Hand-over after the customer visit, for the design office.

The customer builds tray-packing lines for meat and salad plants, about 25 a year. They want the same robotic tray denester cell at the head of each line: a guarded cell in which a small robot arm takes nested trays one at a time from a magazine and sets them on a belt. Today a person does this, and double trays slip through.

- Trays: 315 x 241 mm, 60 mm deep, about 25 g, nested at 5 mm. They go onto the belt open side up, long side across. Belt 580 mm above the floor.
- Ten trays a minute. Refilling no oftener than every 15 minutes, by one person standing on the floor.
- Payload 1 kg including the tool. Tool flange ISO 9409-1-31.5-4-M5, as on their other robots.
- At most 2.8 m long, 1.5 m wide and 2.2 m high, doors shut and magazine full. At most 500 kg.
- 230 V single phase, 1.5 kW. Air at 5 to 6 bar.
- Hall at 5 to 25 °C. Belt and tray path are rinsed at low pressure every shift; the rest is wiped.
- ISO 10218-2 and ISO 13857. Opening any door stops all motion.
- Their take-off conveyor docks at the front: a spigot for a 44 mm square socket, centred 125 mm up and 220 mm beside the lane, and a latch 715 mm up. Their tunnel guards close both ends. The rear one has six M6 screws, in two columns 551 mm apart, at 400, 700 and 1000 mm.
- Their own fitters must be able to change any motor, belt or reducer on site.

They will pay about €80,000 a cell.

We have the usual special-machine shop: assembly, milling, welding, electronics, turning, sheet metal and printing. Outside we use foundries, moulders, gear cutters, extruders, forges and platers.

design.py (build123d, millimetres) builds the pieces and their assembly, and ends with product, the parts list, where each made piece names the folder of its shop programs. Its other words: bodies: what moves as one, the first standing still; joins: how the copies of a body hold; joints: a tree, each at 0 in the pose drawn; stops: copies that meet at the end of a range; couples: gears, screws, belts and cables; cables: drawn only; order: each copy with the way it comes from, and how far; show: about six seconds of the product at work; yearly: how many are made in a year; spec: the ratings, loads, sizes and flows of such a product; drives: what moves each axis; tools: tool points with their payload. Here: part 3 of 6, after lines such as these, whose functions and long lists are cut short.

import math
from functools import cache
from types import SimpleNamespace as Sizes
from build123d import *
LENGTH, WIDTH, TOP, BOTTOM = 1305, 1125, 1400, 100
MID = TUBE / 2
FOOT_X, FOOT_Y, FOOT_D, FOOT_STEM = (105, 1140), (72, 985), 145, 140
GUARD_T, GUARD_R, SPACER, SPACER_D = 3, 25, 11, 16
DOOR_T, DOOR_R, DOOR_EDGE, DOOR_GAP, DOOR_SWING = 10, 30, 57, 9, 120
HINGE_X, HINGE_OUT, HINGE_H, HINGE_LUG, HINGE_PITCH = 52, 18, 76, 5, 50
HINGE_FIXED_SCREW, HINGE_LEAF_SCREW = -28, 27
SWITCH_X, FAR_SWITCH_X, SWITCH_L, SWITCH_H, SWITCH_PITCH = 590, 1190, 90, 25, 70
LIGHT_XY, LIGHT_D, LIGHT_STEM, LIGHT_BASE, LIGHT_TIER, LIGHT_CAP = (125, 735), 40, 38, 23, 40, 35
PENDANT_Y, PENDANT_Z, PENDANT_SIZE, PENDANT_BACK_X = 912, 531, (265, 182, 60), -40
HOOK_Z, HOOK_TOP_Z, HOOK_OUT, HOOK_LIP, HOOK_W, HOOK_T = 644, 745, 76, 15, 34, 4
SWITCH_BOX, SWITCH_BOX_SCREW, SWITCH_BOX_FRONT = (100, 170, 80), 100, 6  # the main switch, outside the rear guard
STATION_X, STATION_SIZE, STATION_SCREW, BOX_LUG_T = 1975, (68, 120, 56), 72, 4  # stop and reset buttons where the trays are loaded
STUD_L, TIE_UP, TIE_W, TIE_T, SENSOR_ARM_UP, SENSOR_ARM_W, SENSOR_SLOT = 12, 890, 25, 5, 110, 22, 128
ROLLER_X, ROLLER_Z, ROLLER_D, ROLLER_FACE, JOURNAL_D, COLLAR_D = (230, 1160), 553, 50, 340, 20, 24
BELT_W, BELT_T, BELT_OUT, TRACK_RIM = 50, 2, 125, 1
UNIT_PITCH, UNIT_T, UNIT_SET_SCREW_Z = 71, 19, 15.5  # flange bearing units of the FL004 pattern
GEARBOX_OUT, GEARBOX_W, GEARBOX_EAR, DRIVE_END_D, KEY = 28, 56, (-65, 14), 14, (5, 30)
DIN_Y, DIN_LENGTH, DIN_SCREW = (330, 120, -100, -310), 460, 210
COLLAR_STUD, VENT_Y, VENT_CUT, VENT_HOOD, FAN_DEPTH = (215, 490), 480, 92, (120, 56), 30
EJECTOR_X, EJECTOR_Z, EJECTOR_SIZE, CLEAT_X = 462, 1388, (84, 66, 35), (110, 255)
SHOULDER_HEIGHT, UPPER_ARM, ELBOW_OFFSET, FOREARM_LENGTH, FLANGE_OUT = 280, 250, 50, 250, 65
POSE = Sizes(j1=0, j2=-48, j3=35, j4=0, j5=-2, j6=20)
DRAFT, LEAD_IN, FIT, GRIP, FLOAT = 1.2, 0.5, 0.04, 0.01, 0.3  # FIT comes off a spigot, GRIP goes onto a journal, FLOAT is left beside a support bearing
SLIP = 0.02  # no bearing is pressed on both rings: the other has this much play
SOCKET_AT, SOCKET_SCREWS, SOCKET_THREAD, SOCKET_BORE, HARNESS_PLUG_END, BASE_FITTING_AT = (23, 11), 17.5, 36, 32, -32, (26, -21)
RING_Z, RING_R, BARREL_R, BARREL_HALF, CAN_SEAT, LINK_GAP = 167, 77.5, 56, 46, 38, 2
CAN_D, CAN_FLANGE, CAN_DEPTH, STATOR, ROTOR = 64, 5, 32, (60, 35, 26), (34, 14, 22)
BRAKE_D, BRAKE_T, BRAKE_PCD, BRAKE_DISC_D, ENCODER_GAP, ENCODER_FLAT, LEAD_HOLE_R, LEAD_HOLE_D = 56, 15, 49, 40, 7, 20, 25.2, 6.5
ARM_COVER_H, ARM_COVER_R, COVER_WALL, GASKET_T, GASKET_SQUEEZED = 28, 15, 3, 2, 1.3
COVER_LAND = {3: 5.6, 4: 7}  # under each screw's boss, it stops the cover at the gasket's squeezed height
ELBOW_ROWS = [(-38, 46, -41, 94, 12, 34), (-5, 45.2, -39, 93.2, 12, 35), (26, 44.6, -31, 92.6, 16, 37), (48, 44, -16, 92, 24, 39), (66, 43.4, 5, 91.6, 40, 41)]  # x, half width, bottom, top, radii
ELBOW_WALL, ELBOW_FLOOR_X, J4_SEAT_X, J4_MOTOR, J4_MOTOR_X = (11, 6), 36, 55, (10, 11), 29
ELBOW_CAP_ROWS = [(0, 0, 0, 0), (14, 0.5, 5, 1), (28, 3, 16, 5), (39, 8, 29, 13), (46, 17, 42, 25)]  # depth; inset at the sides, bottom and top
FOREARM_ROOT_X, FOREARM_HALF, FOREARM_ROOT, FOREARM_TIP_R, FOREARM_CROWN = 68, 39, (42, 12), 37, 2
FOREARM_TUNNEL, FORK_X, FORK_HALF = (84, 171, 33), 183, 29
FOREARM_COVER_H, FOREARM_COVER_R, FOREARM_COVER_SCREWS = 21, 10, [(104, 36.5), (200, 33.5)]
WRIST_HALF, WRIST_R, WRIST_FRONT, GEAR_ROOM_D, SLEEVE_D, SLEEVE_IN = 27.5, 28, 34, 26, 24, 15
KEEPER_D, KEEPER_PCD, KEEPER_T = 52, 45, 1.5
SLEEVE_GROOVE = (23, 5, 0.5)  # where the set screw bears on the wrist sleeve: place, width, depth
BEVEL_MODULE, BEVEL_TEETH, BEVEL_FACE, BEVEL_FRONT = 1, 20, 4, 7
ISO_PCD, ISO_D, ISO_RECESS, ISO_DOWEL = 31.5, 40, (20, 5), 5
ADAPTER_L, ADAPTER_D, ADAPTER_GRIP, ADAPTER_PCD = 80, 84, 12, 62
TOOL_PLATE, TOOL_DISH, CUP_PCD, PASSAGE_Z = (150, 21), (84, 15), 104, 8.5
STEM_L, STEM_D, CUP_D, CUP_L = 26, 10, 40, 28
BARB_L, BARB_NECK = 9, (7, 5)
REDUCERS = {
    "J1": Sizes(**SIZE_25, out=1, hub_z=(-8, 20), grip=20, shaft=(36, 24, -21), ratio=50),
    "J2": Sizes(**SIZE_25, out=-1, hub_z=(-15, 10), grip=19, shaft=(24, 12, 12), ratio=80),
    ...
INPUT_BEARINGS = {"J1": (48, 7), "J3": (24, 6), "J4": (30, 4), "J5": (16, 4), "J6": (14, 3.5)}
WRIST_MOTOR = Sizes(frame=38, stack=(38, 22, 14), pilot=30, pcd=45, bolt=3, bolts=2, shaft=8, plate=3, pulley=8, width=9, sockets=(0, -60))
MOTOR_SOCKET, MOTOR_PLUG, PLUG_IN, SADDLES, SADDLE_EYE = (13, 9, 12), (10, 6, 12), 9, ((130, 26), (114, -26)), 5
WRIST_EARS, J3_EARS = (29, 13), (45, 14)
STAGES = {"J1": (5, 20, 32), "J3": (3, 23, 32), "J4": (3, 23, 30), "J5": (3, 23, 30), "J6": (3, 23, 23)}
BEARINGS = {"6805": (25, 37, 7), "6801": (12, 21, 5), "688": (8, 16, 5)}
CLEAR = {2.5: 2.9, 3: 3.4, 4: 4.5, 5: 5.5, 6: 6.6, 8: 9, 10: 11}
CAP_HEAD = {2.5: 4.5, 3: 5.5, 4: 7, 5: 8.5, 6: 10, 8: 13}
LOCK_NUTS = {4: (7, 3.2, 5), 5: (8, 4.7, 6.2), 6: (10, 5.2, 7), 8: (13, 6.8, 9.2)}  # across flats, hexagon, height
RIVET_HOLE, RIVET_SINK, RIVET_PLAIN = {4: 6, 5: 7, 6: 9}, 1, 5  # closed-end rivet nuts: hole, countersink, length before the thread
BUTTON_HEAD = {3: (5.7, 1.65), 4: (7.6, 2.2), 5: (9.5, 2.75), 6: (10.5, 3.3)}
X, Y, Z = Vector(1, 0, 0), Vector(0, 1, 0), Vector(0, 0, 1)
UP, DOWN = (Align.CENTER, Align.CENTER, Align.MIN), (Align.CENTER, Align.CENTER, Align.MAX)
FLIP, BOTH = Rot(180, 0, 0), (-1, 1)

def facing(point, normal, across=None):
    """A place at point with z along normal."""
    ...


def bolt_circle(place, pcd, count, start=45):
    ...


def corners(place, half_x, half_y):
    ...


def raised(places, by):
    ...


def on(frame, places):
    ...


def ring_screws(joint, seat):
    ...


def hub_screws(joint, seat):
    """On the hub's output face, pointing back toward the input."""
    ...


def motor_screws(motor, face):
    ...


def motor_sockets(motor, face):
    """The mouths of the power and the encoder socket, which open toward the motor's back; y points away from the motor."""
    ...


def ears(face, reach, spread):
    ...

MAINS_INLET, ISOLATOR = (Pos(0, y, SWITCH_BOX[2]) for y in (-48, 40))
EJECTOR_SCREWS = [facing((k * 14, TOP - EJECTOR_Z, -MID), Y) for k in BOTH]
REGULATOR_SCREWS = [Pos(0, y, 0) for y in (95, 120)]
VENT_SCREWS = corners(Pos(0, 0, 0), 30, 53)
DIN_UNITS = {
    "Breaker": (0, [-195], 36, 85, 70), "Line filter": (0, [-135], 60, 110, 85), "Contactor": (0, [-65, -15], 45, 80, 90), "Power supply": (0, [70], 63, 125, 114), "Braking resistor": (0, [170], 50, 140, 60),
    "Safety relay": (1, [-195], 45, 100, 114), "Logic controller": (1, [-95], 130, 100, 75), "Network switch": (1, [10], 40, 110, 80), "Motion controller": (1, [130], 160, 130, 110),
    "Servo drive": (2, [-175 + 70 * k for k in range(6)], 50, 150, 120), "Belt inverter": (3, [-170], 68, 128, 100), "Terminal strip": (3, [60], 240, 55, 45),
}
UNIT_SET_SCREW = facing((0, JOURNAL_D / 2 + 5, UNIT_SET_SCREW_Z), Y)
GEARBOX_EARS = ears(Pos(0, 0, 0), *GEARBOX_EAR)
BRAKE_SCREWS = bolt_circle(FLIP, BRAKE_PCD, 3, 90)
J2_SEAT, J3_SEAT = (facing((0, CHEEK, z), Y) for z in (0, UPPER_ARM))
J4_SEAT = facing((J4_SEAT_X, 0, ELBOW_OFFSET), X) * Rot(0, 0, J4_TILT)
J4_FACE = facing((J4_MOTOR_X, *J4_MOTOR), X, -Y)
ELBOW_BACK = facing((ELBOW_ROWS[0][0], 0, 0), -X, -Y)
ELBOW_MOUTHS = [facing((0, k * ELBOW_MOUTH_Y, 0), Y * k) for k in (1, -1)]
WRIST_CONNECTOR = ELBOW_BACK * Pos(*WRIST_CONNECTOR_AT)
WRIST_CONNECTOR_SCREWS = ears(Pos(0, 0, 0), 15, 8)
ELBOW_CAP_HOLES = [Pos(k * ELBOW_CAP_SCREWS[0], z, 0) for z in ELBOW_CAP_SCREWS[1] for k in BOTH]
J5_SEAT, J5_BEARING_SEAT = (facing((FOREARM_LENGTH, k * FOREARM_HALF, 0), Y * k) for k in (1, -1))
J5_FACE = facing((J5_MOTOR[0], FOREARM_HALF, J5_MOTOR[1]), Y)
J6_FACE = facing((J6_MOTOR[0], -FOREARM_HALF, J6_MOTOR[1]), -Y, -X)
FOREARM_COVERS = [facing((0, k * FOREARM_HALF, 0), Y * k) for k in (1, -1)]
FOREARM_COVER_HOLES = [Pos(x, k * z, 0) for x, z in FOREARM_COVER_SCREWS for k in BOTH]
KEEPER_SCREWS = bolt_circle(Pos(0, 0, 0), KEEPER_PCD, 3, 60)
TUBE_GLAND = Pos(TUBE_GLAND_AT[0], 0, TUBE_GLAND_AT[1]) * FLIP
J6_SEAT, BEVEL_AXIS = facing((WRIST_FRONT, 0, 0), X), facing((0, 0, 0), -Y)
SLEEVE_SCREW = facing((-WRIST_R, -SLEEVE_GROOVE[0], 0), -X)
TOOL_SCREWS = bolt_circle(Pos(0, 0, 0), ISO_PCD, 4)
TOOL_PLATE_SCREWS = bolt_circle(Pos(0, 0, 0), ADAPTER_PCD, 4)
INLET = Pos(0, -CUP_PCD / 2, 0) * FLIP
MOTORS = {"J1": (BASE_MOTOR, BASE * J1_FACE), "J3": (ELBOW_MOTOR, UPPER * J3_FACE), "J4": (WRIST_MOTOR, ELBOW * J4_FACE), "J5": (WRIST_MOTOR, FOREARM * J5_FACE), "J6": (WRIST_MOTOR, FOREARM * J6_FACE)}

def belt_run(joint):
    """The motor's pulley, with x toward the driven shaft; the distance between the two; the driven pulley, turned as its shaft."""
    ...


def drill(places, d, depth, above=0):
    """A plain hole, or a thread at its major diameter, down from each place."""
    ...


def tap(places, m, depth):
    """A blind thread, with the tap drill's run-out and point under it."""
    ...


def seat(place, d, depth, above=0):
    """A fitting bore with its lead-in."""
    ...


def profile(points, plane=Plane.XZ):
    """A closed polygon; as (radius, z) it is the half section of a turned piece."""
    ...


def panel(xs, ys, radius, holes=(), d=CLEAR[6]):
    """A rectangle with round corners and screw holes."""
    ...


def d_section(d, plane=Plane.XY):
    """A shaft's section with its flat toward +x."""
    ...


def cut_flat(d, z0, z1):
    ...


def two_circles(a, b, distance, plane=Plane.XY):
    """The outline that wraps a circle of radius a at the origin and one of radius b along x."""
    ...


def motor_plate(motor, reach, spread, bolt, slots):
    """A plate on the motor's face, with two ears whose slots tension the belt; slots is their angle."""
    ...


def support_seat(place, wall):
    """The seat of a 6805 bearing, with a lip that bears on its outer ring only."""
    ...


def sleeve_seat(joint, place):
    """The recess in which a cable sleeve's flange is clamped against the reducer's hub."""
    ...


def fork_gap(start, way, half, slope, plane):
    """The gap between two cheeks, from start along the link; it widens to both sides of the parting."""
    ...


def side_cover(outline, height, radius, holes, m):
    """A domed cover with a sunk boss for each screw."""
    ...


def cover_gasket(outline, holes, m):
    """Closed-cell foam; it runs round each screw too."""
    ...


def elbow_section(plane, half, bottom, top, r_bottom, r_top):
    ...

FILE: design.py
@cache
def elbow_skin():
    """The elbow as it leaves the sand, with stock on both ends."""
    first, last = ELBOW_ROWS[0], ELBOW_ROWS[-1]
    rows = [(first[0] - 3, first[1] + 0.1, first[2] - 0.1, first[3] + 0.1, *first[4:]), *ELBOW_ROWS[1:-1], (last[0] + 3, last[1] - 0.1, last[2] + 3, last[3] - 0.1, *last[4:])]
    with BuildPart() as part:
        loft([elbow_section(Plane.YZ.offset(x), *rest) for x, *rest in rows])
    return part.part


@cache
def elbow_room():
    """The motor's room with two bosses for its plate, and the pocket in which the belt runs."""
    side, wall = ELBOW_WALL
    x, half, bottom, top, _, r_top = ELBOW_ROWS[0]
    with BuildPart() as part:
        loft([elbow_section(Plane.YZ.offset(x - 3), half - side + 0.5, bottom + wall, top - wall, 10, r_top - wall), elbow_section(Plane.YZ.offset(ELBOW_FLOOR_X), half - side - 1.5, -18, top - wall - 2, 10, r_top - wall)])
        fillet(part.edges().group_by(Axis.X)[-1], 3)
        with BuildSketch(Plane(J4_SEAT * Pos(0, 0, ELBOW_FLOOR_X - J4_SEAT_X) * Rot(0, 0, -90))):
            with Locations((math.hypot(J4_MOTOR[0], ELBOW_OFFSET - J4_MOTOR[1]) / 2, 0)):
                SlotCenterToCenter(math.hypot(J4_MOTOR[0], ELBOW_OFFSET - J4_MOTOR[1]), 33)
        extrude(amount=12, taper=2)
        with Locations(*raised(ears(J4_FACE, *WRIST_EARS), WRIST_MOTOR.plate - 1)):
            Cone(4, 5, ELBOW_FLOOR_X - J4_MOTOR_X - WRIST_MOTOR.plate + 1, align=UP, mode=Mode.SUBTRACT)
    return part.part


def make_elbow():
    j3, j4 = REDUCERS["J3"], REDUCERS["J4"]
    back, front = ELBOW_ROWS[0][0], ELBOW_ROWS[-1][0]
    bosses = [p * Pos(0, 0, WRIST_MOTOR.plate) * FLIP for p in ears(J4_FACE, *WRIST_EARS)]
    with BuildPart() as part:
        add(elbow_skin())
        add(elbow_room(), mode=Mode.SUBTRACT)
        with Locations(((back + front) / 2, 0, 0)):
            Box(front - back, 300, 300, mode=Mode.INTERSECT)
        drill([J4_SEAT], j4.d + 2, 0, above=front - J4_SEAT_X)
        seat(J4_SEAT, j4.spigot, J4_SEAT_X - ELBOW_FLOOR_X + 1)
        tap(ring_screws("J4", J4_SEAT), j4.bolt, 7)
        drill(bosses, 10, 0, above=2)
        tap(bosses, 3, 8)
        tap(on(ELBOW_BACK, ELBOW_CAP_HOLES) + on(WRIST_CONNECTOR, WRIST_CONNECTOR_SCREWS), 3, 8)
        drill([J2_SEAT * Pos(0, 0, j3.hub_z[0])], j3.hub, 0, above=6)
        tap(hub_screws("J3", J2_SEAT), j3.hub_bolt, 10)
        bearing = facing((0, BEARINGS["6805"][2] - BARREL_HALF, 0), -Y)
        drill([bearing], BEARINGS["6805"][1] - GRIP, 0, above=10)
        drill([bearing], BEARINGS["6805"][1] - 4, 6)
        for mouth, d in zip(ELBOW_MOUTHS, (j3.hub, BEARINGS["6805"][1] - GRIP)):  # lead-ins, which run out in the drafted sides
            with Locations(mouth * Pos(0, 0, -LEAD_IN - 1)):
                Cone(d / 2 - 1, d / 2 + 3, 4, align=UP, mode=Mode.SUBTRACT)
    return part.part


def make_elbow_cap():
    """The round back of the elbow, over the J4 motor's encoder."""
    _, half, bottom, top, r_bottom, r_top = ELBOW_ROWS[0]
    dome = lambda wall: [elbow_section(Plane.XY.offset(min(z, ELBOW_CAP_ROWS[-1][0] - wall)), half - s - wall, bottom + b + wall, top - t - wall, r_bottom + z / 4 - wall, r_top - s * 0.8 - wall) for z, s, b, t in ELBOW_CAP_ROWS]
    with BuildPart() as room:
        loft(dome(COVER_WALL + 0.5))
        drill(raised(ELBOW_CAP_HOLES, 50), CAP_HEAD[3] + 4.5, 50)
    with BuildPart() as part:
        loft(dome(0))
        add(room.part, mode=Mode.SUBTRACT)
        with Locations(*ELBOW_CAP_HOLES):
            Cylinder(COVER_LAND[3] / 2, GASKET_SQUEEZED, align=DOWN)
        drill(raised(ELBOW_CAP_HOLES, 10), CLEAR[3], 10 + GASKET_SQUEEZED)
        drill(raised(ELBOW_CAP_HOLES, 10), CAP_HEAD[3] + 0.8, 0, above=40)
    return part.part


def make_elbow_gasket():
    _, half, bottom, top, r_bottom, r_top = ELBOW_ROWS[0]
    return cover_gasket(lambda inset=0: elbow_section(Plane.XY, half - inset, bottom + inset, top - inset, r_bottom - inset, r_top - inset), ELBOW_CAP_HOLES, 3)


def make_j4_motor_plate():
    return motor_plate(WRIST_MOTOR, *WRIST_EARS, 3, 90)


# ---------------------------------------------------------------- arm: forearm and wrist
def forearm_outline(inset=0, plane=Plane.XY, stock=0):
    """A square root that tapers to the round end about J5."""
    (half, corner), tip = FOREARM_ROOT, FOREARM_TIP_R - inset
    root = FOREARM_ROOT_X + inset - stock
    lean = math.asin((half - FOREARM_TIP_R) / (FOREARM_LENGTH - FOREARM_ROOT_X))
    touch = Vector(FOREARM_LENGTH + tip * math.sin(lean), tip * math.cos(lean))
    top = touch.Y + (touch.X - root) * math.tan(lean)
    with BuildSketch(plane) as sketch:
        with BuildLine():
            FilletPolyline(touch, (root, top), (root, -top), (touch.X, -touch.Y), radius=corner - inset)
            ThreePointArc((touch.X, -touch.Y), (FOREARM_LENGTH + tip, 0), touch)
        make_face()
    return sketch.sketch


@cache
def forearm_skin():
    """The forearm as it leaves the sand, with stock on its root and both sides."""
    with BuildPart() as part:
        loft([forearm_outline(inset, Plane.XZ.offset(y), stock=4 + inset) for y, inset in ((-FOREARM_HALF - 5, 0.5), (0, -FOREARM_CROWN), (FOREARM_HALF + 5, 0.5))])
        add(fork_gap(FORK_X, 1, FORK_HALF, 3, Plane((0, 0, 0), x_dir=-Y, z_dir=Z)), mode=Mode.SUBTRACT)
    return part.part


def forearm_room(half=FOREARM_HALF + 10):
    x0, x1, z = FOREARM_TUNNEL
    with BuildPart() as part:
        with BuildSketch(Plane.XZ):
            add(panel((x0, x1), (-z, z), 6))
        extrude(amount=half, both=True)
    return part.part


def make_forearm():
    j4, j5, cheek = REDUCERS["J4"], REDUCERS["J5"], FOREARM_HALF - FORK_HALF + 0.5
    root, covers = facing((FOREARM_ROOT_X, 0, 0), -X), [c * p for c in FOREARM_COVERS for p in FOREARM_COVER_HOLES]
    with BuildPart() as part:
        add(forearm_skin())
        add(forearm_room(), mode=Mode.SUBTRACT)
        with Locations((FOREARM_ROOT_X, 0, 0)):
            Box(FOREARM_LENGTH, 2 * FOREARM_HALF, 200, align=(Align.MIN, Align.CENTER, Align.CENTER), mode=Mode.INTERSECT)
        seat(root, j4.hub, J4_SEAT_X + j4.hub_z[1] - FOREARM_ROOT_X)
        drill([root], 28, FOREARM_TUNNEL[0] - FOREARM_ROOT_X + 1)
        sleeve_seat("J4", facing((J4_SEAT_X, 0, 0), X))
        tap(hub_screws("J4", facing((J4_SEAT_X, 0, 0), X)), j4.hub_bolt, 7)
        seat(J5_SEAT, j5.spigot, cheek)
        drill(ring_screws("J5", J5_SEAT), j5.bolt, cheek)
        support_seat(J5_BEARING_SEAT, cheek)
        drill(on(J5_BEARING_SEAT, KEEPER_SCREWS) + [p for p in covers if p.position.X > FORK_X], 3, cheek)
        tap([p for p in covers if p.position.X < FORK_X] + ears(J5_FACE, *WRIST_EARS) + ears(J6_FACE, *WRIST_EARS), 3, 8)
        drill([TUBE_GLAND], 14, 0, above=3)
        drill([TUBE_GLAND], 8, 10)
    return part.part


def make_forearm_cover():
    return side_cover(forearm_outline, FOREARM_COVER_H, FOREARM_COVER_R, FOREARM_COVER_HOLES, 3)


def make_forearm_gasket():
    return cover_gasket(forearm_outline, FOREARM_COVER_HOLES, 3)


def make_wrist_motor_plate():
    return motor_plate(WRIST_MOTOR, *WRIST_EARS, 3, 0)


def make_bearing_keeper():
    with BuildPart() as part:
        with BuildSketch():
            Circle(KEEPER_D / 2)
            Circle(BEARINGS["6805"][1] / 2 - 2, mode=Mode.SUBTRACT)
            with Locations(*KEEPER_SCREWS):
                Circle(CLEAR[3] / 2, mode=Mode.SUBTRACT)
        extrude(amount=KEEPER_T)
    return part.part


def make_wrist():
    j5, j6 = REDUCERS["J5"], REDUCERS["J6"]
    with BuildPart() as part:
        with BuildSketch(Plane.XZ):
            with BuildLine():
                FilletPolyline((0, WRIST_R), (WRIST_FRONT, WRIST_R), (WRIST_FRONT, -WRIST_R), (0, -WRIST_R), radius=2)
                ThreePointArc((0, -WRIST_R), (-WRIST_R, 0), (0, WRIST_R))
            make_face()
        extrude(amount=WRIST_HALF, both=True)
        seat(facing((0, WRIST_HALF, 0), Y), j5.hub, WRIST_HALF - FOREARM_HALF - j5.hub_z[0])
        tap(hub_screws("J5", facing((0, FOREARM_HALF, 0), Y)), j5.hub_bolt, 6)
        seat(facing((0, -WRIST_HALF, 0), -Y), SLEEVE_D, WRIST_HALF)
        drill([SLEEVE_SCREW], 4, WRIST_R - SLEEVE_D / 2 + 1, above=1)
        seat(J6_SEAT, j6.spigot, j6.sunk + 0.5)
        drill([J6_SEAT], GEAR_ROOM_D, WRIST_FRONT + GEAR_ROOM_D / 2)
        tap(ring_screws("J6", J6_SEAT), j6.bolt, 7)
    return part.part


def make_wrist_sleeve():
    """It slides into the wrist, where a set screw in its groove holds it: outside it is the J5 trunnion, inside it carries the bevel shaft. z runs from the wrist's centre."""
    c, (_, race, width), (groove, wide, deep) = LEAD_IN, BEARINGS["688"], SLEEVE_GROOVE
    spigot, journal, shoulder, end, r = (SLEEVE_D - SLIP) / 2, (BEARINGS["6805"][0] - SLIP) / 2, FOREARM_HALF - BEARINGS["6805"][2] - FLOAT, FOREARM_HALF, (race + SLIP) / 2
    with BuildPart() as part:
        revolve(profile([(r + c, SLEEVE_IN), (spigot - c, SLEEVE_IN), (spigot, SLEEVE_IN + 1), (spigot, WRIST_HALF), (14, WRIST_HALF), (14, shoulder), (journal, shoulder), (journal, end - c), (journal - c, end), (r + c, end),
                         (r, end - c), (r, end - width), (r - 1.5, end - width), (r - 1.5, SLEEVE_IN + width), (r, SLEEVE_IN + width), (r, SLEEVE_IN + c)]), Axis.Z)
        with BuildSketch(Plane.XZ):
            with Locations((SLEEVE_D / 2, groove)):
                Rectangle(2 * deep, wide)
        revolve(axis=Axis.Z, mode=Mode.SUBTRACT)
    return part.part


def make_bevel_shaft():
    """Pinion and pulley sit on its flats with retaining compound."""
    c, r, pulley = LEAD_IN, (BEARINGS["688"][0] - SLIP) / 2, FOREARM_HALF + WRIST_MOTOR.pulley
    end, nose = pulley + WRIST_MOTOR.width, (BEARINGS["688"][0] - FIT) / 2
    with BuildPart() as part:
        revolve(profile([(0, BEVEL_FRONT), (nose - c, BEVEL_FRONT), (nose, BEVEL_FRONT + c), (nose, SLEEVE_IN - c), (r, SLEEVE_IN), (r, FOREARM_HALF), (5, FOREARM_HALF), (5, pulley),
                         (nose, pulley), (nose, end - c), (nose - c, end), (0, end)]), Axis.Z)
        cut_flat(2 * nose, BEVEL_FRONT, SLEEVE_IN)
        cut_flat(2 * nose, pulley, end)
    return part.part


def make_tool_flange():
    """z = 0 is the ISO 9409-1-31.5-4-M5 face; its skirt hides the J6 ring's screws."""
    j6, c = REDUCERS["J6"], LEAD_IN
    hub, skirt, register, (recess, deep) = WRIST_FRONT + j6.hub_z[1] - FLANGE_OUT, j6.d / 2, (ISO_D - FIT / 2) / 2, ISO_RECESS
    with BuildPart() as part:
        revolve(profile([(0, hub), (j6.hub / 2, hub), (j6.hub / 2, hub - 2 + c), (j6.hub / 2 + c, hub - 2), (skirt - c, hub - 2), (skirt, hub - 2 + c), (skirt, hub + 5), (skirt - 4, hub + 9), (register, hub + 9),
                         (register, -c), (register - c, 0), (recess / 2 + c, 0), (recess / 2, -c), (recess / 2, -deep), (0, -deep)]), Axis.Z)
        tap(TOOL_SCREWS, 5, 10)
        drill([Pos(ISO_PCD / 2, 0, 0)], ISO_DOWEL - 2 * GRIP, 6.5)
        drill([Pos(ISO_PCD / 2, 0, 0)], ISO_DOWEL - 0.2, 7)
        with Locations(*bolt_circle(Pos(0, 0, 0), j6.hub_pcd, j6.bolts, -22.5)):
            CounterBoreHole(CLEAR[j6.hub_bolt] / 2, 2.5, -hub - 10)
    return part.part


# ---------------------------------------------------------------- suction tool
def make_tool_adapter():
    c, pilot, (recess, deep) = LEAD_IN, (ISO_RECESS[0] - 2 * FIT) / 2, ISO_RECESS
    with BuildPart() as part:
        revolve(profile([(0, 1 - deep), (pilot - c, 1 - deep), (pilot, 1 + c - deep), (pilot, 0), (ISO_D / 2 + 3, 0), (ISO_D / 2 + 3, ADAPTER_L - 34), (ADAPTER_D / 2, ADAPTER_L - 10), (ADAPTER_D / 2, ADAPTER_L),
                         (pilot, ADAPTER_L), (pilot, ADAPTER_L + 2 - c), (pilot - c, ADAPTER_L + 2), (0, ADAPTER_L + 2)]), Axis.Z)
        with Locations(*raised(TOOL_SCREWS, ADAPTER_L)):
            CounterBoreHole(CLEAR[5] / 2, 4.5, ADAPTER_L - ADAPTER_GRIP)
        tap(raised(TOOL_PLATE_SCREWS, ADAPTER_L), 5, 12)
        drill([Pos(ISO_PCD / 2, 0, 0) * FLIP], ISO_DOWEL + FIT, 7.5)
        drill([Pos(ISO_PCD / 2, 0, 0) * FLIP], ISO_DOWEL - 0.2, 8)
    return part.part


def make_tool_plate():
    """Two crossing passages join the inlet on its back to the four stems; inlet and stems screw into inserts."""
    (d, t), (dish, web) = TOOL_PLATE, TOOL_DISH
    with BuildPart() as part:
        revolve(profile([(0, 2.5), (ISO_RECESS[0] / 2, 2.5), (ISO_RECESS[0] / 2, 0), (d / 2 - 2, 0), (d / 2, 2), (d / 2, t - 2), (d / 2 - 2, t), (dish / 2 + 2, t), (dish / 2 - 2, web), (0, web)]), Axis.Z)
        drill(raised(TOOL_PLATE_SCREWS, t), CLEAR[5], t)
        mouths = [p * Rot(0, 90, 0) for p in bolt_circle(Pos(0, 0, PASSAGE_Z), d, 4, 0)]
        drill(mouths[:2], 6.8, d)
        drill(mouths, 8, 18.5, above=1)
        drill(bolt_circle(Pos(0, 0, t), CUP_PCD, 4, 0), 7, t - PASSAGE_Z)
        drill([INLET], 6, PASSAGE_Z)
    return part.part


def make_cup_stem():
    """The cup's collar snaps into the neck, behind the barb's square shoulder."""
    bore, r, neck, barb, end = 1.25, (STEM_D - FIT) / 2, BARB_NECK[0] / 2, STEM_L + BARB_NECK[1], STEM_L + BARB_L
    with BuildPart() as part:
        revolve(profile([(bore, -8.5), (2.4, -8.5), (3, -7.9), (3, -1.5), (2.3, -1.5), (2.3, 0), (6, 0), (6, 6), (r, 7), (r, STEM_L), (neck, STEM_L), (neck, barb), (r, barb), (r, barb + 1), (neck - 0.3, end), (bore, end)]), Axis.Z)
        drill([Pos(0, 0, end)], 4, end - 4)
        with Locations(*(Pos(k * 7, 0, 0) for k in BOTH)):  # spanner flats
            Box(4, 14, 8, align=UP, mode=Mode.SUBTRACT)
    return part.part


# ---------------------------------------------------------------- bought: fasteners and bearings
def hexagon(across_flats, z):
    with BuildSketch(Plane.XY.offset(z)) as sketch:
        RegularPolygon(across_flats / 2, 6, major_radius=False)
    return sketch.sketch


def screw(m, length, head, top):
    """A screw with the given half section of its head, and a hexagon socket under top."""
    with BuildPart() as part:
        revolve(profile([(0, -length), (m / 2 - 0.1 * m, -length), (m / 2, 0.1 * m - length), *head, (0, top)]), Axis.Z)
        extrude(hexagon(0.6 * m, top), amount=-0.35 * m, mode=Mode.SUBTRACT)
    return part.part


@cache
def make_cap_screw(m, length):
    r = CAP_HEAD[m] / 2
    return screw(m, length, [(m / 2, 0), (r, 0), (r, 0.9 * m), (r - 0.1 * m, m)], m)


@cache
def make_button_screw(m, length):
    d, h = BUTTON_HEAD[m]
    return screw(m, length, [(m / 2, 0), (d / 2, 0), (d / 2, 0.15 * h), (0.38 * d, 0.7 * h), (0.22 * d, h)], h)


def make_countersunk_screw(m, length):
    return screw(m, length, [(m / 2, -0.62 * m), (1.12 * m, 0)], 0)


def make_set_screw(m, length):
    return screw(m, length, [(m / 2, 0)], 0)


def make_nut(m, across_flats, height):
    with BuildPart() as part:
        extrude(hexagon(across_flats, 0), amount=height)
        drill([Pos(0, 0, height)], m, height)
    return part.part


def make_lock_nut(m):
    across_flats, hexagon_h, height = LOCK_NUTS[m]
    with BuildPart() as part:
        extrude(hexagon(across_flats, 0), amount=hexagon_h)
        with Locations((0, 0, hexagon_h)):
            Cone(0.47 * across_flats, 0.4 * across_flats, height - hexagon_h, align=UP)
        drill([Pos(0, 0, height)], m, height)
    return part.part


def make_rivet_nut(m, proud=0):
    """With a countersunk head, or a flat one that stands proud."""
    # Setting it raises a bulge behind the wall; it is drawn without
    r, end = RIVET_HOLE[m] / 2, -RIVET_PLAIN - 2 * m
    head = [(r, 0), (r + 1.5, 0), (r + 1.5, proud)] if proud else [(r, -RIVET_SINK), (r + RIVET_SINK, 0)]
    with BuildPart() as part:
        revolve(profile([(0, end), (0, end - 2), (r - 0.5, end - 2), (r, end - 1.5), *head, (m / 2 + 0.3, proud), (m / 2 + 0.3, -RIVET_PLAIN), (m / 2, -RIVET_PLAIN), (m / 2, end)]), Axis.Z)
    return part.part


def make_insert(m, length):
    with BuildPart() as part:
        Cylinder((m + 1) / 2, length, align=DOWN)
        drill([Pos(0, 0, 0)], m, length)
    return part.part


def make_pin(d, length):
    with BuildPart() as part:
        Cylinder(d / 2, length, align=UP)
        chamfer(part.edges().filter_by(GeomType.CIRCLE), d / 15)
    return part.part


def make_sleeve(d, bore, length):
    with BuildPart() as part:
        Cylinder(d / 2, length, align=UP)
        drill([Pos(0, 0, length)], bore, length)
    return part.part


def make_cable_bush(hole, bore, length, barb=0):
    """Its collar lies on z = 0; a barb springs out behind the wall."""
    tip = [(bore / 2, -length - 2), (hole / 2 - 0.3, -length - 2), (hole / 2 + barb, -length)] if barb else [(bore / 2, -length)]
    with BuildPart() as part:
        revolve(profile([*tip, (hole / 2, -length), (hole / 2, 0), (hole / 2 + 0.7, 0), (hole / 2 + 0.7, 0.8), (bore / 2 + 0.5, 0.8), (bore / 2, 0)]), Axis.Z)
    return part.part


def make_weld_stud():
    with BuildPart() as part:
        revolve(profile([(0, 0), (2.5, 0), (2.5, STUD_L - 0.5), (2, STUD_L), (0, STUD_L)]), Axis.Z)
    return part.part


def make_collar_stud():
    with BuildPart() as part:
        revolve(profile([(0, 0), (4, 0), (4, SPACER - 3), (7, SPACER - 3), (7, SPACER), (3, SPACER), (3, SPACER + 13), (2, SPACER + 14), (0, SPACER + 14)]), Axis.Z)
    return part.part


def make_earth_lug():
    with BuildPart() as part:
        extrude(two_circles(5, 2.5, 12), amount=0.8)
        drill([Pos(0, 0, 0.8)], 5.3, 0.8)
        with Locations((12, 0, 0)):
            Box(8, 4.5, 4.5, align=UP)
    return part.part


def make_inner_ring(name):
    bore, outside, width = BEARINGS[name]
    return make_sleeve(bore + 0.32 * (outside - bore), bore, width)


def make_outer_ring(name):
    bore, outside, width = BEARINGS[name]
    return make_sleeve(outside, bore + 0.32 * (outside - bore) + 0.2, width)


def make_key():
    with BuildPart() as part:
        with BuildSketch():
            SlotOverall(KEY[1], KEY[0])
        extrude(amount=KEY[0])
    return part.part


def make_star_knob():
    with BuildPart() as part:
        revolve(profile([(0, -20), (3.2, -20), (4, -19.2), (4, 0), (8, 0), (8, 11), (16, 14), (16, 20), (13, 23), (0, 23)]), Axis.Z)
        drill(bolt_circle(Pos(0, 0, 23), 36, 6), 10, 12)
    return part.part

# ---------------------------------------------------------------- bought: drives
def make_reducer_ring(joint):
    """Circular spline and the crossed-roller bearing's outer race."""
    r = REDUCERS[joint]
    inner, spigot, mid = r.hub / 2 + 0.1, (r.spigot - FIT) / 2, r.flange / 2
    with BuildPart() as part:
        revolve(profile([(inner, -r.sunk), (spigot - LEAD_IN, -r.sunk), (spigot, LEAD_IN - r.sunk), (spigot, 0), (r.d / 2, 0), (r.d / 2, r.flange), (inner, r.flange), (inner, mid + 2), (inner + 2, mid), (inner, mid - 2)]), Axis.Z)
        drill(raised(ring_screws(joint, Pos(0, 0, 0)), r.flange), CLEAR[r.bolt], r.flange)
        if joint == "J2":  # an end plate carries the input shaft; the hub's screws are reached through it
            shaft, top = r.shaft[0] / 2 + 0.1, r.flange + 2.3
            revolve(profile([(inner, r.flange), (spigot, r.flange), (spigot, top), (shaft, top), (shaft, top - 2), (inner, top - 2)]), Axis.Z)
            drill(bolt_circle(Pos(0, 0, top), r.hub_pcd, r.bolts, 30 - POSE.j2), CAP_HEAD[r.hub_bolt] + 0.7, 2)
    return part.part


def cam_span(r):
    middle = sum(r.hub_z) / 2
    return middle - 4, middle + 4


def input_bearings(joint, hub):
    z0, z1 = REDUCERS[joint].hub_z
    return [hub * Pos(0, 0, z) for z in (z0, z1 - INPUT_BEARINGS[joint][1])]


def make_input_bearing(joint):
    # Both rings and the balls are drawn as one
    d, width = INPUT_BEARINGS[joint]
    return make_sleeve(d, REDUCERS[joint].shaft[0] + FIT, width)


def make_reducer_hub(joint):
    """Flexspline and output hub, with the bearing's inner race."""
    r = REDUCERS[joint]
    (z0, z1), (c0, c1), outer, bore, cam, mid = r.hub_z, cam_span(r), (r.hub - FIT) / 2, r.shaft[0] / 2 + 0.1, r.cam / 2 + 0.05, r.flange / 2
    screws = hub_screws(joint, Pos(0, 0, 0))
    with BuildPart() as part:
        revolve(profile([(bore, z0), (outer - 0.3, z0), (outer, z0 + 0.3), (outer, mid - 2), (outer + 2, mid), (outer, mid + 2), (outer, z1 - 0.3), (outer - 0.3, z1), (bore, z1), (bore, c1 + 0.1), (cam, c1 + 0.1), (cam, c0 - 0.1), (bore, c0 - 0.1)]), Axis.Z)
        if joint in INPUT_BEARINGS:
            drill(input_bearings(joint, Pos(0, 0, 0)), INPUT_BEARINGS[joint][0], 0, above=INPUT_BEARINGS[joint][1])
        if r.grip:
            drill(screws, CLEAR[r.hub_bolt], 0, above=z1 - z0)
            drill(raised(screws, r.grip), CAP_HEAD[r.hub_bolt] + 0.7, 0, above=z1 - z0)
        else:
            drill(screws, r.hub_bolt, 0, above=8)
    return part.part


def make_wave_generator(joint):
    r = REDUCERS[joint]
    (d, bore, end), (c0, c1) = r.shaft, cam_span(r)
    z0, z1 = (end, r.hub_z[1] - 0.5) if r.out > 0 else (r.hub_z[0] + 0.5, end)
    with BuildPart() as part:
        revolve(profile([(0, z0), (d / 2, z0), (d / 2, c0), (r.cam / 2, c0), (r.cam / 2, c1), (d / 2, c1), (d / 2, z1), (0, z1)]), Axis.Z)
        if joint == "J2":
            drill([Pos(0, 0, z0 + 2.5)], bore, 2.5)
            extrude(d_section(bore, Plane.XY.offset(z0)), amount=z1 - z0 - 2, mode=Mode.SUBTRACT)
        else:
            cut_flat(d, end, end + r.out * (MOTORS[joint][0].width if joint != "J6" else SLEEVE_IN - BEVEL_FRONT))
            if bore:
                drill([Pos(0, 0, z1)], bore, z1 - z0)
    return part.part


def make_reducer_seal(joint):
    r = REDUCERS[joint]
    lip, case = (r.hub - FIT) / 2, (r.spigot - FIT) / 2 - 0.1
    z, way = (r.flange, 1) if r.out > 0 else (-r.sunk, -1)
    with BuildPart() as part:
        revolve(profile([(lip + 0.6, z), (case, z), (case, z + way * 1.5), (lip, z + way * 2.5), (lip, z + way * 1.5)]), Axis.Z)
    return part.part


def motor_section(motor, z):
    with BuildSketch(Plane.XY.offset(z)) as sketch:
        Rectangle(motor.frame, motor.frame)
        chamfer(sketch.vertices(), motor.frame / 16)
    return sketch.sketch


def plug_section(key, play=0, plane=Plane.XY):
    """One corner is cut off, on the side that key gives, so that a plug fits its own socket only."""
    x, y = MOTOR_PLUG[0] / 2 + play, MOTOR_PLUG[1] / 2 + play
    return profile([(key * u, v) for u, v in ((-x, -y), (x - 2, -y), (x, 2 - y), (x, y), (-x, y))][::key], plane)


def add_sockets(motor):
    for mouth, key in zip(motor_sockets(motor, Pos(0, 0, 0)), BOTH):
        with BuildPart(mode=Mode.PRIVATE) as socket:
            Box(*MOTOR_SOCKET, align=DOWN)
            extrude(plug_section(key, 0.1), amount=PLUG_IN, dir=-Z, mode=Mode.SUBTRACT)
            with Locations((0, MOTOR_SOCKET[1] / 2, -2)):  # the latch's window
                Box(4, 4, 3, align=DOWN, mode=Mode.SUBTRACT)
        add(mouth * socket.part)


def make_motor_plug(key):
    top = MOTOR_PLUG[1] / 2
    with BuildPart() as part:
        extrude(plug_section(key, plane=Plane.XY.offset(-PLUG_IN)), amount=PLUG_IN + MOTOR_PLUG[2], dir=Z)
        extrude(profile([(top, -4.5), (top + 0.5, -2.1), (top, -2.1)], Plane.YZ), amount=1.5, both=True)  # its latch is drawn as a barb
    return part.part


def make_motor_stator(motor):
    length = motor.stack[0]
    with BuildPart() as part:
        extrude(motor_section(motor, 0), amount=-length)
        Cylinder((motor.pilot - FIT) / 2, 2.5, align=UP)
        drill([Pos(0, 0, -10)], motor.frame / 2 + 1, length - 16)
        drill([Pos(0, 0, 3)], motor.shaft + 0.1, length + 3)
        drill(motor_screws(motor, Pos(0, 0, 0)), motor.bolt, 10)
        if motor.sockets[1] > -length:
            add_sockets(motor)
    return part.part


def make_motor_brake(motor):
    top, length = -motor.stack[0], motor.stack[1]
    with BuildPart() as part:
        extrude(motor_section(motor, top), amount=-length)
        drill([Pos(0, 0, top - 4)], 0.7 * motor.frame + 1, 3.4)
        drill([Pos(0, 0, top)], motor.shaft + 0.4, length)
        if motor.sockets[1] < top:
            add_sockets(motor)
    return part.part


def make_motor_encoder(motor):
    top, length = -sum(motor.stack[:2]), motor.stack[2]
    with BuildPart() as part:
        extrude(motor_section(motor, top), amount=-length)
        chamfer(part.edges().group_by(Axis.Z)[0], 1)
        drill([Pos(0, 0, top)], 0.7 * motor.frame + 1, length - 4)
    return part.part


def make_motor_rotor(motor):
    """Shaft, magnets, brake disc and encoder disc."""
    s, magnet, disc, end = motor.shaft / 2, motor.frame / 4, 0.35 * motor.frame, motor.pulley + motor.width
    a, b = -motor.stack[0], -sum(motor.stack[:2])
    with BuildPart() as part:
        revolve(profile([(0, end), (s, end), (s, -10.2), (magnet, -10.2), (magnet, a + 6.2), (s, a + 6.2), (s, a - 4.2), (disc, a - 4.2), (disc, a - 7.2), (s, a - 7.2), (s, b - 3), (disc, b - 3), (disc, b - 4), (0, b - 4)]), Axis.Z)
        cut_flat(motor.shaft, motor.pulley, end)
    return part.part


def tip_radius(pitch, teeth):
    """HTD pulleys: the pitch circle less the depth of the belt's cords."""
    return teeth * pitch / (2 * math.pi) - {3: 0.38, 5: 0.57}[pitch]


def make_pulley(pitch, teeth, bore, width):
    r = tip_radius(pitch, teeth)
    with BuildPart() as part:
        with BuildSketch(Plane.XY.offset(1)):
            Circle(r)
            with PolarLocations(r - 0.1 * pitch, teeth):
                Circle(0.3 * pitch, mode=Mode.SUBTRACT)
        extrude(amount=width - 2)
        with Locations((0, 0, 0), (0, 0, width - 1)):
            Cylinder(r + 0.5 * pitch, 1, align=UP)
        extrude(d_section(bore + FIT), amount=width, mode=Mode.SUBTRACT)
    return part.part


def endless_belt(a, b, distance, t, z0, z1):
    with BuildPart() as part:
        extrude(two_circles(a + t, b + t, distance, Plane.XY.offset(z0)), amount=z1 - z0)
        extrude(two_circles(a, b, distance, Plane.XY.offset(z0)), amount=z1 - z0, mode=Mode.SUBTRACT)
    return part.part


def make_timing_belt(joint):
    pitch, small, large = STAGES[joint]
    return endless_belt(tip_radius(pitch, small), tip_radius(pitch, large), belt_run(joint)[1], 0.35 * pitch, 1.5, MOTORS[joint][0].width - 1.5)


def make_conveyor_belt():
    return endless_belt(ROLLER_D / 2, ROLLER_D / 2, ROLLER_X[1] - ROLLER_X[0], BELT_T, -BELT_W / 2, BELT_W / 2)


def make_mitre_gear(phase):
    """The cones' apex is the origin; the teeth are involutes on the back cone. phase turns the teeth against the bore's flat."""
    m, k, pressure = BEVEL_MODULE, math.sqrt(0.5), math.radians(20)
    cone = m * BEVEL_TEETH * k
    inner, base, root = 1 - BEVEL_FACE / cone, cone * math.cos(pressure), cone - 1.25 * m
    involute = lambda a: math.tan(a) - a
    half = lambda r: (math.pi * m / 2 - 0.08) / (2 * cone) + involute(pressure) - involute(math.acos(min(base / r, 1)))
    flank = [(r * math.cos(half(r)), r * math.sin(half(r))) for r in (root - 0.3, base + 0.05, cone - 0.4 * m, cone, cone + 0.5 * m, cone + m)]
    point = lambda u, v, s: Vector(u * k, v, (2 * cone - u) * k) * s
    section = lambda s: Wire.make_polygon([point(u, v, s) for u, v in flank + [(u, -v) for u, v in reversed(flank)]])
    heel, toe = point(root, 0, 1), point(root, 0, inner)
    with BuildPart() as part:
        revolve(profile([(0, BEVEL_FRONT), (toe.X - 1, BEVEL_FRONT), (toe.X, toe.Z), (heel.X, heel.Z), (heel.X - 1.5, heel.Z + 1.6), (7, heel.Z + 1.6), (7, SLEEVE_IN - 0.5), (5, SLEEVE_IN - 0.5), (5, SLEEVE_IN), (0, SLEEVE_IN)]), Axis.Z)
        with PolarLocations(0, BEVEL_TEETH, start_angle=phase):
            add(Solid.make_loft([section(0.99), section(inner + 0.01)], ruled=True))
        extrude(d_section(BEARINGS["688"][0] + FIT), amount=SLEEVE_IN, mode=Mode.SUBTRACT)
    return part.part


def make_frameless_stator():
    outside, bore, length = STATOR
    with BuildPart() as part:
        revolve(profile([(bore / 2, 3), (bore / 2 + 1.5, 3), (bore / 2 + 1.5, 0.5), (outside / 2 - 3, 0.5), (outside / 2 - 3, 0), (outside / 2 - 0.02, 0), (outside / 2 - 0.02, length - 4), (outside / 2 - 3, length - 4),
                         (outside / 2 - 3, length), (bore / 2 + 1.5, length), (bore / 2 + 1.5, length - 3), (bore / 2, length - 3)]), Axis.Z)
    return part.part


def make_brake_body():
    with BuildPart() as part:
        Cylinder(BRAKE_D / 2, BRAKE_T, align=DOWN)
        drill([Pos(0, 0, 0)], 14, BRAKE_T)
        drill([Pos(0, 0, -2)], BRAKE_DISC_D + 0.4, 3.4)
        with BuildSketch():  # the leads' notch
            with Locations((0, LEAD_HOLE_R + 3)):
                SlotCenterToCenter(6, LEAD_HOLE_D + 2, rotation=90)
        extrude(amount=-BRAKE_T, mode=Mode.SUBTRACT)
        drill(on(Pos(0, 0, -BRAKE_T), BRAKE_SCREWS), CLEAR[3], BRAKE_T)
    return part.part


def make_brake_disc():
    with BuildPart() as part:
        revolve(profile([(0, -0.5), (6.8, -0.5), (6.8, -2.2), (BRAKE_DISC_D / 2, -2.2), (BRAKE_DISC_D / 2, -5.2), (6.8, -5.2), (6.8, -8), (0, -8)]), Axis.Z)
        extrude(d_section(11.04), amount=-BRAKE_T, mode=Mode.SUBTRACT)
    return part.part


def make_bearing_housing():
    with BuildPart() as part:
        for turn in (0, 180):
            extrude(two_circles(27, 9.5, UNIT_PITCH / 2, Plane.XY * Rot(0, 0, turn)), amount=8)
        Cylinder(25, UNIT_SET_SCREW_Z - 3, align=UP)
        drill([Pos(0, 0, UNIT_T)], 30.1, UNIT_T)
        drill([Pos(0, 0, 11.1)], 36.1, 6.2)
        drill([Pos(k * UNIT_PITCH / 2, 0, 8) for k in BOTH], 10, 8)
    return part.part


def make_bearing_insert():
    with BuildPart() as part:
        revolve(profile([(JOURNAL_D / 2, 1), (15, 1), (15, 5), (18, 5), (18, 11), (15, 11), (15, UNIT_T), (JOURNAL_D / 2, UNIT_T)]), Axis.Z)
        drill([UNIT_SET_SCREW], 4, 6)
    return part.part


def make_gearmotor():
    """A worm gearbox on the roller's shaft, with its motor hanging below."""
    with BuildPart() as part:
        extrude(panel((-40, 55), (-38, 42), 10), amount=GEARBOX_W)
        extrude(panel((GEARBOX_EAR[0] - 10, 0), (-30, 30), 8, GEARBOX_EARS), amount=6)
        with Locations(facing((30, 42, GEARBOX_W / 2 + 12), Y)):
            Cylinder(24, 14, align=UP)
            with Locations((0, 0, 14)):
                Cylinder(40, 150, align=UP)
        drill([Pos(0, 0, GEARBOX_W)], 25.1, GEARBOX_W)
        drill([Pos(0, 0, GEARBOX_W / 2 + 8.1)], 50.2, 16.2)
    return part.part


def make_gearmotor_output():
    mid = GEARBOX_W / 2
    with BuildPart() as part:
        revolve(profile([(DRIVE_END_D / 2, 0), (12.5, 0), (12.5, mid - 8), (25, mid - 8), (25, mid + 8), (12.5, mid + 8), (12.5, GEARBOX_W), (DRIVE_END_D / 2, GEARBOX_W)]), Axis.Z)
        Box(DRIVE_END_D / 2 + 2.3, KEY[0] + 0.02, GEARBOX_W, align=(Align.MIN, Align.CENTER, Align.MIN), mode=Mode.SUBTRACT)
    return part.part


# ---------------------------------------------------------------- bought: fittings of the cell
def make_levelling_foot():
    r = FOOT_D / 2
    with BuildPart() as part:
        revolve(profile([(0, 0), (r, 0), (r, 15), (r - 3, 18), (22, 32), (16, 42), (10, 42), (10, FOOT_STEM - 2), (8, FOOT_STEM), (0, FOOT_STEM)]), Axis.Z)
        extrude(hexagon(24, 42), amount=14)
    return part.part


def make_hinge_block():
    """z is the pin; the lugs at its ends stop the door at the end of its swing."""
    h, swung = HINGE_H / 2, Rot(0, 0, -DOOR_SWING)
    lug = [tuple((swung * Pos(x, HINGE_OUT - DOOR_T)).position)[:2] for x in (22, 3)]
    with BuildPart() as part:
        extrude(panel((-42, -7.5), (0, HINGE_OUT), 2), amount=h, both=True)
        with BuildSketch():
            Circle(7)
            add(profile([(0, 0), (-10, 6), (-20, 6), (-20, 0)], Plane.XY))
        extrude(amount=h, both=True)
        for z in (-h, h - HINGE_LUG):
            extrude(profile([(0, 0), (-20, 0), *lug], Plane.XY.offset(z)), amount=HINGE_LUG, dir=Z)
        Cylinder(7.3, h + 0.4, mode=Mode.SUBTRACT)
        Cylinder(3, 2 * h)
        seats = [facing((HINGE_FIXED_SCREW, 0, k * HINGE_PITCH / 2), -Y) for k in BOTH]
        drill(seats, CLEAR[6], HINGE_OUT)
        drill(seats, 11, 7)
    return part.part


def make_hinge_leaf():
    h, t = HINGE_H / 2, HINGE_OUT - DOOR_T
    with BuildPart() as part:
        with Locations((7.5, 0, 0)):
            Box(33, t, 2 * (h - HINGE_LUG) - 1, align=(Align.MIN, Align.MIN, Align.CENTER))
        Box(10, t - 1, h, align=(Align.MIN, Align.MIN, Align.CENTER))
        Cylinder(7, h)
        Cylinder(3.03, h, mode=Mode.SUBTRACT)
        drill([facing((HINGE_LEAF_SCREW, t, k * HINGE_PITCH / 2), Y) for k in BOTH], 6, t)
    return part.part


def switch_body(width, height, hole):
    with BuildPart() as part:
        with BuildSketch():
            RectangleRounded(SWITCH_L, width, 3)
        extrude(amount=height)
        drill([Pos(k * SWITCH_PITCH / 2, 0, height) for k in BOTH], hole, height)
    return part.part


def make_door_switch():
    return switch_body(24, SWITCH_H, CLEAR[4])


def make_switch_key():
    return switch_body(SWITCH_H - 2, 12, 4)


def make_light_base():
    r = LIGHT_D / 2
    with BuildPart() as part:
        revolve(profile([(4, -20), (10, -20), (10, 0), (15, 0), (15, 5), (11, 9), (11, LIGHT_STEM - 8), (r, LIGHT_STEM), (r, LIGHT_STEM + LIGHT_BASE), (0, LIGHT_STEM + LIGHT_BASE), (0, LIGHT_STEM), (4, LIGHT_STEM)]), Axis.Z)
    return part.part


def make_light_tier(height):
    with BuildPart() as part:
        Cylinder(LIGHT_D / 2, height, align=UP)
        chamfer(part.edges().filter_by(GeomType.CIRCLE), 1)
    return part.part


def make_pendant():
    """x to the right as it is read, y up, z toward the reader from its back."""
    w, h, t = PENDANT_SIZE
    eye = HOOK_Z - PENDANT_Z
    with BuildPart() as part:
        with BuildSketch():
            RectangleRounded(w, h, 22)
        extrude(amount=t)
        fillet(part.edges().group_by(Axis.Z)[-1] + part.edges().group_by(Axis.Z)[0], 9)
        with BuildSketch(Plane.XY.offset(t - 22)):  # the seam between its two shells
            Rectangle(w + 2, h + 2)
            RectangleRounded(w - 2, h - 2, 21, mode=Mode.SUBTRACT)
        extrude(amount=1, mode=Mode.SUBTRACT)
        extrude(panel((-w / 2 + 45, w / 2 - 60), (-h / 2 + 26, h / 2 - 26), 4).moved(Pos(0, 0, t)), amount=-2.5, mode=Mode.SUBTRACT)
        extrude(panel((-110, -50), (-70, 60), 20), amount=-20)  # grip with the enabling switch
        with BuildSketch(Plane.XY.offset(18)):  # hanging eye
            with Locations((0, eye - 12)):
                RectangleRounded(76, 44, 18)
            with Locations((0, eye - 11)):
                RectangleRounded(46, 22, 6, mode=Mode.SUBTRACT)
        extrude(amount=12)
        with Locations((-w / 2 + 14, h / 2 - 24, t)):  # mode switch and its key
            Cylinder(12, 14, align=UP)
            with Locations((0, -8, 14)):
                Box(4, 26, 28, align=UP)
        with Locations((w / 2 - 32, h / 2 - 30, t)):
            Cylinder(20, 4, align=UP)
        with Locations(facing((-80, -h / 2, 20), -Y)):
            Cone(9, 6, 24, align=UP)
    return part.part


def make_stop_button():
    with BuildPart() as part:
        revolve(profile([(0, 0), (9, 0), (9, 6), (15, 8), (15, 14), (10, 17), (0, 18)]), Axis.Z)
    return part.part


def make_photo_eye():
    with BuildPart() as part:
        revolve(profile([(0, -5), (6, -5), (6, 20), (4, 22), (4, 26), (0, 26)]), Axis.Z)
    return part.part


def make_ejector():
    """Supply and blow-off valves, venturi, filter and vacuum switch in one block; its bracket and two ports reach over the beam."""
    w, h, t = EJECTOR_SIZE
    with BuildPart() as part:
        with BuildSketch():
            RectangleRounded(w, h, 5)
        extrude(amount=t)
        with Locations(*(Pos(x, 12, t) for x in (-18, 4))):
            Box(18, 30, 10, align=UP)
        with Locations(*(Pos(k * (w / 2 - 8), TOP + 12 - EJECTOR_Z, 0) for k in BOTH)):
            Cylinder(5, 58, align=DOWN)
        with Locations(facing((w / 2, -14, t / 2), X)):
            Cylinder(5, 12, align=UP)
        with Locations((0, TOP - EJECTOR_Z, 0)):
            Box(48, 3, MID + 10, align=(Align.CENTER, Align.MIN, Align.MAX))
        drill(raised(EJECTOR_SCREWS, 3), CLEAR[5], 3)
    return part.part


def make_regulator():
    """Dump valve, filter and regulator on one bracket; G1/4 inlet."""
    with BuildPart() as part:
        extrude(panel((-20, 20), (-20, 132), 4, REGULATOR_SCREWS, CLEAR[5]), amount=3)
        with Locations((0, 0, 3)):
            Box(80, 40, 44, align=UP)
        with Locations(facing((-16, -20, 25), -Y)):
            Cylinder(19, 75, align=UP)
        with Locations(facing((-16, 20, 25), Y)):
            Cylinder(16, 50, align=UP)
        with Locations((-16, 0, 47), (22, 0, 47)):
            Cylinder(15, 14, align=UP)
        drill([facing((-40, 0, 25), -X)], 13.2, 12)
    return part.part


def make_cable_cleat():
    """Its foot lies on the beam, its eye hangs beside it."""
    with BuildPart() as part:
        extrude(profile([(9, 0), (9, 3), (-33, 3), (-33, -30), (-13, -30), (-13, 0)], Plane.YZ), amount=12, both=True)
        drill([Pos(0, 0, 3)], CLEAR[5], 3)
        drill([facing((12, -23, -18), X)], 13, 24)
    return part.part


def make_gland():
    with BuildPart() as part:
        revolve(profile([(8.5, -10), (12.5, -10), (12.5, 0), (15, 0), (15, 24), (12, 28), (8.5, 28)]), Axis.Z)
        extrude(hexagon(32, 0), amount=5)
        drill([Pos(0, 0, 5)], 17, 5)
    return part.part


def panel_unit(front):
    """A unit for one M25 hole, with the given half section before the panel."""
    with BuildPart() as part:
        revolve(profile([(0, -34), (11, -34), (11, -12), (12.5, -12), (12.5, 0), *front]), Axis.Z)
    return part.part


def make_mains_inlet():
    return panel_unit([(24, 0), (24, 38), (21, 38), (21, 10), (0, 10)])


def make_isolator():
    with BuildPart() as part:
        add(panel_unit([(32, 0), (32, 12), (22, 16), (0, 16)]))
        with Locations((0, 0, 16)):
            Box(12, 44, 18, align=UP)
    return part.part


def wall_box(size, screw_y):
    """A box with a lug above and below it."""
    with BuildPart() as part:
        with BuildSketch():
            RectangleRounded(*size[:2], 8)
        extrude(amount=size[2])
        fillet(part.edges().group_by(Axis.Z)[-1], 3)
        extrude(panel((-12, 12), (-screw_y - 10, screw_y + 10), 6, [(0, k * screw_y) for k in BOTH], CLEAR[5]), amount=BOX_LUG_T)
    return part.part


def make_isolator_box():
    """It carries inlet and main switch; the gland on its back passes through a hole of the guard."""
    w, h, depth = SWITCH_BOX
    with BuildPart() as part:
        add(wall_box(SWITCH_BOX, SWITCH_BOX_SCREW))
        with Locations((0, 0, BOX_LUG_T)):
            Box(w - 10, h - 10, depth - BOX_LUG_T - SWITCH_BOX_FRONT, align=UP, mode=Mode.SUBTRACT)
        Cylinder(11, 24, align=DOWN)
        drill([Pos(0, 0, BOX_LUG_T)], 10, 30)
        drill([MAINS_INLET, ISOLATOR], 25, SWITCH_BOX_FRONT)
    return part.part


def make_stop_station():
    w, _, depth = STATION_SIZE
    with BuildPart() as part:
        add(wall_box(STATION_SIZE, STATION_SCREW))
        with Locations(facing((w / 2, 0, depth / 2), X)):  # gland
            Cylinder(10, 20, align=UP)
    return part.part


def air_filter(depth):
    """A filter mat under a hose-proof hood that opens downward, with a baffle across its mouth; depth is how far its frame reaches into the cabinet."""
    size, out = VENT_HOOD
    with BuildPart() as part:
        with BuildSketch():
            RectangleRounded(size, size, 6)
        extrude(amount=out)
        with Locations((0, -14, 10)):
            Box(size - 16, size, out - 12, align=UP, mode=Mode.SUBTRACT)
        with Locations((0, -54, 9)):  # the baffle leaves 24 free in front of it
            Box(size - 14, 3, 21, align=UP)
        Box(VENT_CUT - 2, VENT_CUT - 2, depth, align=DOWN)
        drill([Pos(0, 0, 10)], VENT_CUT - 8, depth + 10)
        drill([p * FLIP for p in VENT_SCREWS], 4, 8)
    return part.part


def make_filter_fan():
    # Its impeller is left out
    with BuildPart() as part:
        add(air_filter(FAN_DEPTH))
        with Locations((0, 0, -FAN_DEPTH)):
            Cylinder(17, 22, align=UP)
            Box(VENT_CUT - 4, 5, 3, align=UP)
            Box(5, VENT_CUT - 4, 3, align=UP)
    return part.part


def make_outlet_filter():
    return air_filter(8)


def make_din_rail():
    """EN 60715 top-hat rail, 35 x 7.5."""
    half = [(13.5, 0), (13.5, 6.5), (17.5, 6.5), (17.5, 7.5), (12.5, 7.5), (12.5, 1)]
    with BuildPart() as part:
        extrude(profile(half + [(-y, z) for y, z in reversed(half)], Plane.YZ), amount=DIN_LENGTH / 2, both=True)
        drill([Pos(k * DIN_SCREW, 0, 1) for k in BOTH], CLEAR[4], 1)
    return part.part


def make_din_unit(name):
    """A case that clips round the rail's lips, with a step for its terminals above and below."""
    _, _, width, height, depth = DIN_UNITS[name]
    half = [(17.5, 7.5), (17.5, 6.5), (14.5, 6.5), (14.5, 3.5), (height / 2, 3.5), (height / 2, 0.65 * depth), (0.36 * height, 0.65 * depth), (0.36 * height, depth)]
    with BuildPart() as part:
        extrude(profile(half + [(-y, z) for y, z in reversed(half)], Plane.YZ), amount=width / 2, both=True)
        with Locations(*(Pos(0, k * 0.43 * height, 0.65 * depth) for k in BOTH)):
            Box(width - 8, 0.07 * height, 8, align=UP)
    return part.part


def make_base_socket():
    """A through-wall socket: the trunk's plug goes onto its front, the harness's onto its back."""
    r, bore = SOCKET_THREAD / 2, SOCKET_BORE / 2
    with BuildPart() as part:
        revolve(profile([(0, -5), (bore, -5), (bore, -16), (r, -16), (r, 16), (bore, 16), (bore, 4), (0, 4)]), Axis.Z)
        extrude(panel((-22, 22), (-22, 22), 4, corners(Pos(0, 0, 0), SOCKET_SCREWS, SOCKET_SCREWS), CLEAR[3]), amount=3)
    return part.part


def make_trunk_plug():
    r, insert = SOCKET_THREAD / 2, SOCKET_BORE / 2 - 0.2
    with BuildPart() as part:
        revolve(profile([(0, 5), (insert, 5), (insert, 16), (r, 16), (r, 7), (r + 3, 7), (r + 3, 26), (17, 28), (17, 50), (20, 52), (20, 64), (13, 68), (13, 84), (10.5, 86), (9, 175), (0, 175)]), Axis.Z)
    return part.part


def make_harness_plug():
    """Its back shell clamps the harness."""
    r, insert = SOCKET_THREAD / 2, SOCKET_BORE / 2 - 0.2
    with BuildPart() as part:
        revolve(profile([(0, -6), (insert, -6), (insert, -16), (r, -16), (r, -8), (r + 1.5, -8), (r + 1.5, -22), (16, -24), (16, HARNESS_PLUG_END), (0, HARNESS_PLUG_END)]), Axis.Z)
    return part.part
